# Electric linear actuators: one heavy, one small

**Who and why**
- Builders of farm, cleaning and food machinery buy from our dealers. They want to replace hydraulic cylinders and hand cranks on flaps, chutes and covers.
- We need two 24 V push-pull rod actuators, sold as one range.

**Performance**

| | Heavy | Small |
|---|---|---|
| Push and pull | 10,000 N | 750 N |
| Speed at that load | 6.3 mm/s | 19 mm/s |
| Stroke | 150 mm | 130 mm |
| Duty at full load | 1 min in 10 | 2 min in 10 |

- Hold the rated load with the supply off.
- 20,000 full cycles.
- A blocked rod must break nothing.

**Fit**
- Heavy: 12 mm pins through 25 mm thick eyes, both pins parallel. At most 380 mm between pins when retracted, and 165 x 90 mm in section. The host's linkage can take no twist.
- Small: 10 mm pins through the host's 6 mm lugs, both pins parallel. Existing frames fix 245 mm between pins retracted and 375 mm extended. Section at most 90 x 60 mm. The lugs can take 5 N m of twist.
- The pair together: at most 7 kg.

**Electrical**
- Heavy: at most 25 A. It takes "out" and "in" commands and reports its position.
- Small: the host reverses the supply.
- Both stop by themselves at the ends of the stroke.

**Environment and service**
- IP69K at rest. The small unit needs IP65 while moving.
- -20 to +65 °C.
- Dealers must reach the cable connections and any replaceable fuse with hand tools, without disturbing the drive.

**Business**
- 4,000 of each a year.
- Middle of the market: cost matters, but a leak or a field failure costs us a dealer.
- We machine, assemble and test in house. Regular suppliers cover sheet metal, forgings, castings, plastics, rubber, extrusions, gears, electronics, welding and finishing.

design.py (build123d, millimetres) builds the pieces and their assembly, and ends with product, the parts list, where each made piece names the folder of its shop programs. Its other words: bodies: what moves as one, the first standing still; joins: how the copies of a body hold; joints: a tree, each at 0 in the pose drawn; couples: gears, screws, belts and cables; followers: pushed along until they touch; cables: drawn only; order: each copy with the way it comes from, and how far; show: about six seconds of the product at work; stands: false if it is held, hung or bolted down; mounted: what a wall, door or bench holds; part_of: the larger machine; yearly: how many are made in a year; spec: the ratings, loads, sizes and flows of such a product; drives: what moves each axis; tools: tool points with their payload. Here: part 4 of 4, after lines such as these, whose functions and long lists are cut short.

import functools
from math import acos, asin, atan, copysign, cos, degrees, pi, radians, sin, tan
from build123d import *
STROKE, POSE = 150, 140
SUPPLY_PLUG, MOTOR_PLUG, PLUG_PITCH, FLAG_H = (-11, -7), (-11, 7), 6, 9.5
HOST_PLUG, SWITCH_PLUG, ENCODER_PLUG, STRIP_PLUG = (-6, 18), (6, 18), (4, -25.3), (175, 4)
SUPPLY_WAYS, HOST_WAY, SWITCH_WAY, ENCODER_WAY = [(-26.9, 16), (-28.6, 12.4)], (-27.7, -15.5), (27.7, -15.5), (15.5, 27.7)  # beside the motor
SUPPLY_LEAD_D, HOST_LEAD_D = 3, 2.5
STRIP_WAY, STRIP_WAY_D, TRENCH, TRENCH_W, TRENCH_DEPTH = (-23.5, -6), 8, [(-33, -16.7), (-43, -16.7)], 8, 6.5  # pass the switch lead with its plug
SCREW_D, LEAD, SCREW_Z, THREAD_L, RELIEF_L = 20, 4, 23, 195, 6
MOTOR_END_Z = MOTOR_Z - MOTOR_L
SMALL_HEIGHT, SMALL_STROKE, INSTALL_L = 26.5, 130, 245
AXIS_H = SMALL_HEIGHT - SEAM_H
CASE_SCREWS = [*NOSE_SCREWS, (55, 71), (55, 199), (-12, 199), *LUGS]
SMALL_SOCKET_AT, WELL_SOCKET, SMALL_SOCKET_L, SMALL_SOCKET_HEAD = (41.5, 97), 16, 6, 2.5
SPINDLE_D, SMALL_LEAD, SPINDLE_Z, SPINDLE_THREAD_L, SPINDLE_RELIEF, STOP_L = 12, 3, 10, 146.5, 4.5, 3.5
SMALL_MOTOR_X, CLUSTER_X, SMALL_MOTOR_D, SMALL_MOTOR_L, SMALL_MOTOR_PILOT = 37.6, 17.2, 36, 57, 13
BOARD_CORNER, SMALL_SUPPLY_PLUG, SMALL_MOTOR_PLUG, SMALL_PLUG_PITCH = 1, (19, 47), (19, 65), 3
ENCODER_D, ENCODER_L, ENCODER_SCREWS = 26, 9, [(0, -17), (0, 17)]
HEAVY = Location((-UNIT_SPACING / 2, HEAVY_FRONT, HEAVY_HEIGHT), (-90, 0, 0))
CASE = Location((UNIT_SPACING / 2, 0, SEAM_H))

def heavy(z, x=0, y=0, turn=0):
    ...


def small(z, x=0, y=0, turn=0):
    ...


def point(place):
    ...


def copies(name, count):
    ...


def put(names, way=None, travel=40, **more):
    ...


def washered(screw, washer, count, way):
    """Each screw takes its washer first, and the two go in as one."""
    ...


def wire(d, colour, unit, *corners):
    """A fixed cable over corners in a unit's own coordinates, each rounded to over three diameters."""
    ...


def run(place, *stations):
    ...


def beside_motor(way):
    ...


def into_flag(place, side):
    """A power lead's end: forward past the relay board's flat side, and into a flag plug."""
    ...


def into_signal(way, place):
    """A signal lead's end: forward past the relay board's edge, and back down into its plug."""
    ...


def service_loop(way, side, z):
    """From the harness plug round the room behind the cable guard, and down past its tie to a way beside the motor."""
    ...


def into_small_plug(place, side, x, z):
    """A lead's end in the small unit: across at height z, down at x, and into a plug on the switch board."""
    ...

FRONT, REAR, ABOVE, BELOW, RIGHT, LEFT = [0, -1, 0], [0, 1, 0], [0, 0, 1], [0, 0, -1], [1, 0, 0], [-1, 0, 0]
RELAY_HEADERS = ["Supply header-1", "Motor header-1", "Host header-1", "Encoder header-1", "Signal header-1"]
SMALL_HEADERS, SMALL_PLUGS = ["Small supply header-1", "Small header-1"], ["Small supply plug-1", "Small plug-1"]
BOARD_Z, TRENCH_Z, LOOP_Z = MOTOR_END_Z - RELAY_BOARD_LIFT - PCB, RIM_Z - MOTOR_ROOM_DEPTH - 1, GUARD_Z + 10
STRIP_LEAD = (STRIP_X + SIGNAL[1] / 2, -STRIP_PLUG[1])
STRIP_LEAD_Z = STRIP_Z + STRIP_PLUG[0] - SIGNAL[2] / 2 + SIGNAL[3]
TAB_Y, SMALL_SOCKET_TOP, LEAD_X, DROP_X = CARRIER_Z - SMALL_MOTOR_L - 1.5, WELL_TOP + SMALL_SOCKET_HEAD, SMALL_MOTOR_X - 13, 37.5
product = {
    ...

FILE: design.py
    # Heavy unit, 24 V from the host machine, 16 A at the rated load and 20 A at most; the host's stop button cuts supply and commands:
    #   socket, 2 x 2.5 mm2, relay board J1, fuse 25 A, two 70 A MOSFET half bridges on a shunt, 40 A relay K1, J2, 2 x 2.5 mm2, motor;
    #   socket, 4 x 0.14 mm2, J4 (6 poles, the outer two empty): the commands "out" and "in", 24 V 0.5 mA, and the two Hall channels;
    #   J5 (5 poles, the last empty), 4 x 0.08 mm2, encoder, 5 V 10 mA from the board;
    #   J3 (4 poles), 4 x 0.14 mm2, switch strip: each end switch, 5 V 4 mA, breaks the drive of one high side; the controller reads the open contact and brakes through the low sides.
    #   The controller starts on a ramp, limits the current, cuts off a blocked rod after 0.3 s, and allows one minute in ten at full load,
    # Small unit, 24 V 4 A from the host machine, which reverses it, shorts it at rest, and cuts it with its stop button; two minutes in ten:
    #   socket, 2 x 0.75 mm2, switch board J1 (3 poles, the last empty), resettable fuse 4 A, end switches with their diodes and brake resistors, J2 (2 poles), 2 x 0.75 mm2, motor with cut-out.
    # Neither has a brake: steel in bronze locks itself at rest (friction 0.1 or more, against 0.07 and 0.09), and the motor's drag holds it through the gears.
    # Neither has a fan: the cases are sealed, breathe through membranes and shed the heat.
    # No cable moves. Board and harness are built onto the motor, so the end plate comes off by itself and bares plugs and fuse.
    # The harness is tied to the cable guard, and its loop, which lets the gear cover or the socket draw out 50 mm, folds into the closed room behind that guard.
    # The small unit's supply lead lets its cover lift 80 mm.
    "cables": [
        *[wire(SUPPLY_LEAD_D, colour, HEAVY, *service_loop(way, 1, LOOP_Z + rise), (*beside_motor(way), MOTOR_END_Z - 2.5), *into_flag(SUPPLY_PLUG, side))
          for colour, way, rise, side in zip(("red", "black"), SUPPLY_WAYS, (0, 3.5), (1, -1))],
        *[wire(3, colour, HEAVY, (*ends[0][:2], MOTOR_END_Z), *ends[1:]) for colour, ends in (("red", into_flag(MOTOR_PLUG, 1)), ("black", into_flag(MOTOR_PLUG, -1)))],
        wire(HOST_LEAD_D, "grey", HEAVY, *service_loop(HOST_WAY, -1, LOOP_Z), *into_signal(HOST_WAY, HOST_PLUG)),
        wire(1.7, "grey", HEAVY, *[(*beside_motor([share * v for v in ENCODER_WAY]), MOTOR_END_Z - ENCODER_L / 2) for share in (0.41, 1)], *into_signal(ENCODER_WAY, ENCODER_PLUG)),
        wire(2.5, "yellow", HEAVY, *run(STRIP_LEAD, STRIP_LEAD_Z, STRIP_LEAD_Z + 3), *run(STRIP_WAY, STRIP_LEAD_Z + 12, TRENCH_Z), (TRENCH[0][0] + 0.5, SWITCH_WAY[1], TRENCH_Z),
             (*beside_motor(SWITCH_WAY), TRENCH_Z), *into_signal(SWITCH_WAY, SWITCH_PLUG)),
        *[wire(1.8, colour, CASE, *run((SMALL_SOCKET_AT[0] - side * 2, SMALL_SOCKET_AT[1]), SMALL_SOCKET_TOP, SMALL_SOCKET_TOP + 5.7), *into_small_plug(SMALL_SUPPLY_PLUG, side, DROP_X + 2 - side * 2, SMALL_SOCKET_TOP + 5.7))
          for colour, side in (("blue", -1), ("brown", 1))],
        wire(1.8, "red", CASE, (LEAD_X, TAB_Y - 1.5, AXIS_H), (LEAD_X, SMALL_MOTOR_PLUG[1] - SMALL_PLUG_PITCH / 2, AXIS_H), *into_small_plug(SMALL_MOTOR_PLUG, -1, DROP_X, AXIS_H)),
        wire(1.8, "black", CASE, *run((SMALL_MOTOR_X + 13, TAB_Y), AXIS_H + 1.5, AXIS_H + 8), (LEAD_X, TAB_Y, AXIS_H + 8), (LEAD_X, SMALL_MOTOR_PLUG[1] + SMALL_PLUG_PITCH / 2, AXIS_H + 8),
             *into_small_plug(SMALL_MOTOR_PLUG, 1, DROP_X, AXIS_H + 8)),
    ],
    # Fixed screws have a locking patch. Those of the profiles are drawn up until the hollow dowels bottom (2.5 kN for M6, 1.5 kN for M4),
    # those of the gear cover until its gasket is squeezed by a fifth. Each lead passes its way with its plug on, and is plugged in the open.
    # Both idler bearings are pressed on at the bench, with the shaft's other end on the anvil. The output gear lies between the idler's wheel
    # and its rear bearing, so the two go in together, in mesh; the helical wheel turns the free rotor as it enters.
    # The cable ties are closed loosely round leads and legs as the guard goes in, and drawn tight through its bay once it is screwed down.
    "order": [
        {"group": "controller", "steps": [put("Relay board-1"), put(RELAY_HEADERS, FRONT)]},
        {"group": "motor", "steps": [
            put("Motor-1, Motor rotor-1"), put("Motor pinion-1", REAR), put("Encoder magnet-1, Encoder-1", FRONT), put(copies("Encoder screw", 2), FRONT),
            put(copies("Standoff", 4), FRONT), put("@controller", FRONT), put(copies("Board screw", 4), FRONT), put("Supply plug-1, Motor plug-1, Host plug-1, Encoder plug-1", FRONT)]},
        {"group": "idler", "steps": [
            put("Idler shaft-1"), put("Idler wheel-1", FRONT), put("Idler bearing inner-1, Idler bearing outer-1", FRONT), put("Idler bearing inner-2, Idler bearing outer-2", REAR)]},
        {"group": "gears", "steps": [put("Output gear-1"), put("@idler", LEFT)]},
        {"group": "tube", "steps": [put("Push tube-1"), put("Rod eye-1", FRONT)]},
        {"group": "screw and rod", "steps": [
            put("Lead screw-1"), put("Drive nut-1", FRONT, 60, lead=LEAD, at=point(heavy(0))), put("Guide shoe-1", ABOVE), put("Guide shoe-2", BELOW),
            put("Tip guide-1", FRONT), put("Tip screw-1", FRONT), put("Lock ring-1", FRONT), put("@tube", FRONT)]},
        {"group": "strip", "steps": [put("Switch strip-1"), put("End switch-1, Plunger-1", RIGHT), put("End switch-2, Plunger-2", RIGHT), put("Strip lead end-1", RIGHT)]},
        {"group": "guide", "steps": [
            put("Guide profile-1"), put(copies("Guide dowel", 8)[:4], FRONT), put(copies("Guide dowel", 8)[4:], REAR), put("@strip", FRONT, 230), put("Guide gasket-2", REAR)]},
        {"group": "can", "steps": [put("Motor profile-1"), put(copies("Profile dowel", 8)[:4], FRONT), put(copies("Profile dowel", 8)[4:], REAR), put("Motor gasket-2", REAR)]},
        {"group": "cap", "steps": [put("Front cap-1"), put("Rod bush-1", FRONT), put("Rod seal-1", FRONT), put("Wiper-1", FRONT)]},
        {"group": "ring", "steps": [put("Thrust ring-1"), put("Journal bush-1", REAR)]},
        {"group": "mount", "steps": [put("Rear mount-1"), put("Mount seal-1", REAR, 60)]},
        {"group": "rear cover", "steps": [put("Gear cover-1"), put("Socket-1, Vent-1", REAR), put(copies("Socket screw", 2), REAR), put("Harness plug-1", FRONT)]},
        {"group": "gearbox", "steps": [
            put("Gear carrier-1"), put("Cluster pin-1", REAR), put("Spindle bearing inner-1, Spindle bearing outer-1", FRONT), put("Bearing retainer-1", FRONT), put(copies("Retainer screw", 4), FRONT),
            {"group": "small motor", "steps": [put("Small motor-1, Small motor rotor-1"), put("Small pinion-1", REAR)]}, put("@small motor", FRONT), put(copies("Small motor screw", 2), REAR),
            {"group": "spindle", "steps": [put("Spindle-1"), put("Guide nut-1", FRONT, 40, lead=SMALL_LEAD, at=point(small(0))), put("Spindle stop-1", FRONT), put("Stop screw-1", FRONT)]},
            put("@spindle", FRONT), put("Small key-1", [1, 0, 0], 3), put("Spindle gear-1", REAR), *washered("Gear screw", "Gear washer", 1, REAR),
            {"group": "cluster", "steps": [put("Cluster pinion-1"), put("Cluster wheel-1", REAR)]}, put("@cluster", REAR), put("Gear bridge-1", REAR), put(copies("Bridge screw", 3), REAR)]},
        {"group": "collar", "steps": [put("Rod collar-1"), put("Collar seal-1", REAR), put("Small rod seal-1", FRONT), put("Small wiper-1", FRONT)]},
        {"group": "adapter", "steps": [put("Rear adapter-1"), put("Adapter seal-1", FRONT), put("Clocking pin-1", FRONT)]},
        {"group": "board", "steps": [put("Switch board-1"), put("End switch-3, Plunger-3", ABOVE), put("End switch-4, Plunger-4", ABOVE), put(SMALL_HEADERS, ABOVE)]},
        {"group": "cover", "steps": [put("Case cover-1"), put("Small socket-1", ABOVE), put("Vent membrane-1", BELOW)]},
        put("Gear housing-1"), put(copies("Dowel", 2), REAR), put("Screw bearing inner-1, Screw bearing outer-1", REAR, 50),
        put("@guide", FRONT, 60), put(copies("Guide screw", 4), REAR, 70),
        put("@motor", FRONT, 60), put(copies("Motor screw", 4), REAR, 60), put("Signal plug-1", FRONT), put("@can", FRONT, 130), put(copies("Profile screw", 2), REAR, 90),
        put("@screw and rod", FRONT, 300, aside={"Plunger-1": [-1.8, 0, 0]}),
        put("Spacer sleeve-1", REAR, 70), put("Key-1", RIGHT, 6), put("@gears", REAR, 70),
        put("Thrust shaft washer-1, Thrust housing washer-1", REAR), put("@ring", REAR), put("Thrust shaft washer-2, Thrust housing washer-2", REAR), put("Locknut-1", REAR), put("@mount", REAR),
        put("Cable guard-1", REAR), put(copies("Guard screw", 2), REAR), put("Supply cable tie-1, Host cable tie-1", in_place="tied"),
        put("Cover gasket-1", REAR, 80), put("@rear cover", REAR, 80), put(copies("Cover screw", 4), REAR), put(copies("Tie screw", 2), REAR, 110), put(copies("Mount screw", 4), REAR),
        put("Motor gasket-1", FRONT, 80), put("Motor end plate-1", FRONT, 80), *washered("Plate screw", "Plate washer", 4, FRONT),
        put("Guide gasket-1", FRONT, 200), put("@cap", FRONT, 210), *washered("Cap screw", "Cap washer", 4, FRONT),
        {"group": "small unit", "steps": [
            put("Case shell-1"), put("@gearbox", BELOW, 70), put("@adapter", REAR), *washered("Adapter screw", "Adapter washer", 1, REAR), *washered("Back screw", "Back washer", 1, REAR),
            put("@collar", FRONT), put("Push rod-1", FRONT), put("Clevis-1", FRONT), put("@board", BELOW), put(copies("Switch board screw", 2), BELOW),
            put(SMALL_PLUGS, RIGHT, 10), put("Case gasket-1", BELOW),
            put("@cover", BELOW), *washered("Case screw", "Case washer", len(CASE_SCREWS), BELOW), put("Plug hatch-1", BELOW), put(copies("Hatch screw", 2), BELOW)]},
        put("@small unit", ABOVE, 80),
    ],
    "show": [
        {"move": {"heavy rod": -POSE, "small rod": -SMALL_STROKE}, "seconds": 2.5, "steady": True},
        {"move": {"heavy rod": STROKE - POSE, "small rod": 0}, "seconds": 2.5, "steady": True},
        {"move": {"heavy rod": 0, "small rod": 0}, "seconds": 0.5},
    ],
    "spec": {
        "grams": 6300,
        "volts": 24,
        "ip": 69,  # IP69K; the small unit has IP65 while it moves
        "loads": [{"on": "Rod eye-1", "newtons": 10000, "way": REAR}, {"on": "Clevis-1", "newtons": 750, "way": REAR}],
    },
}
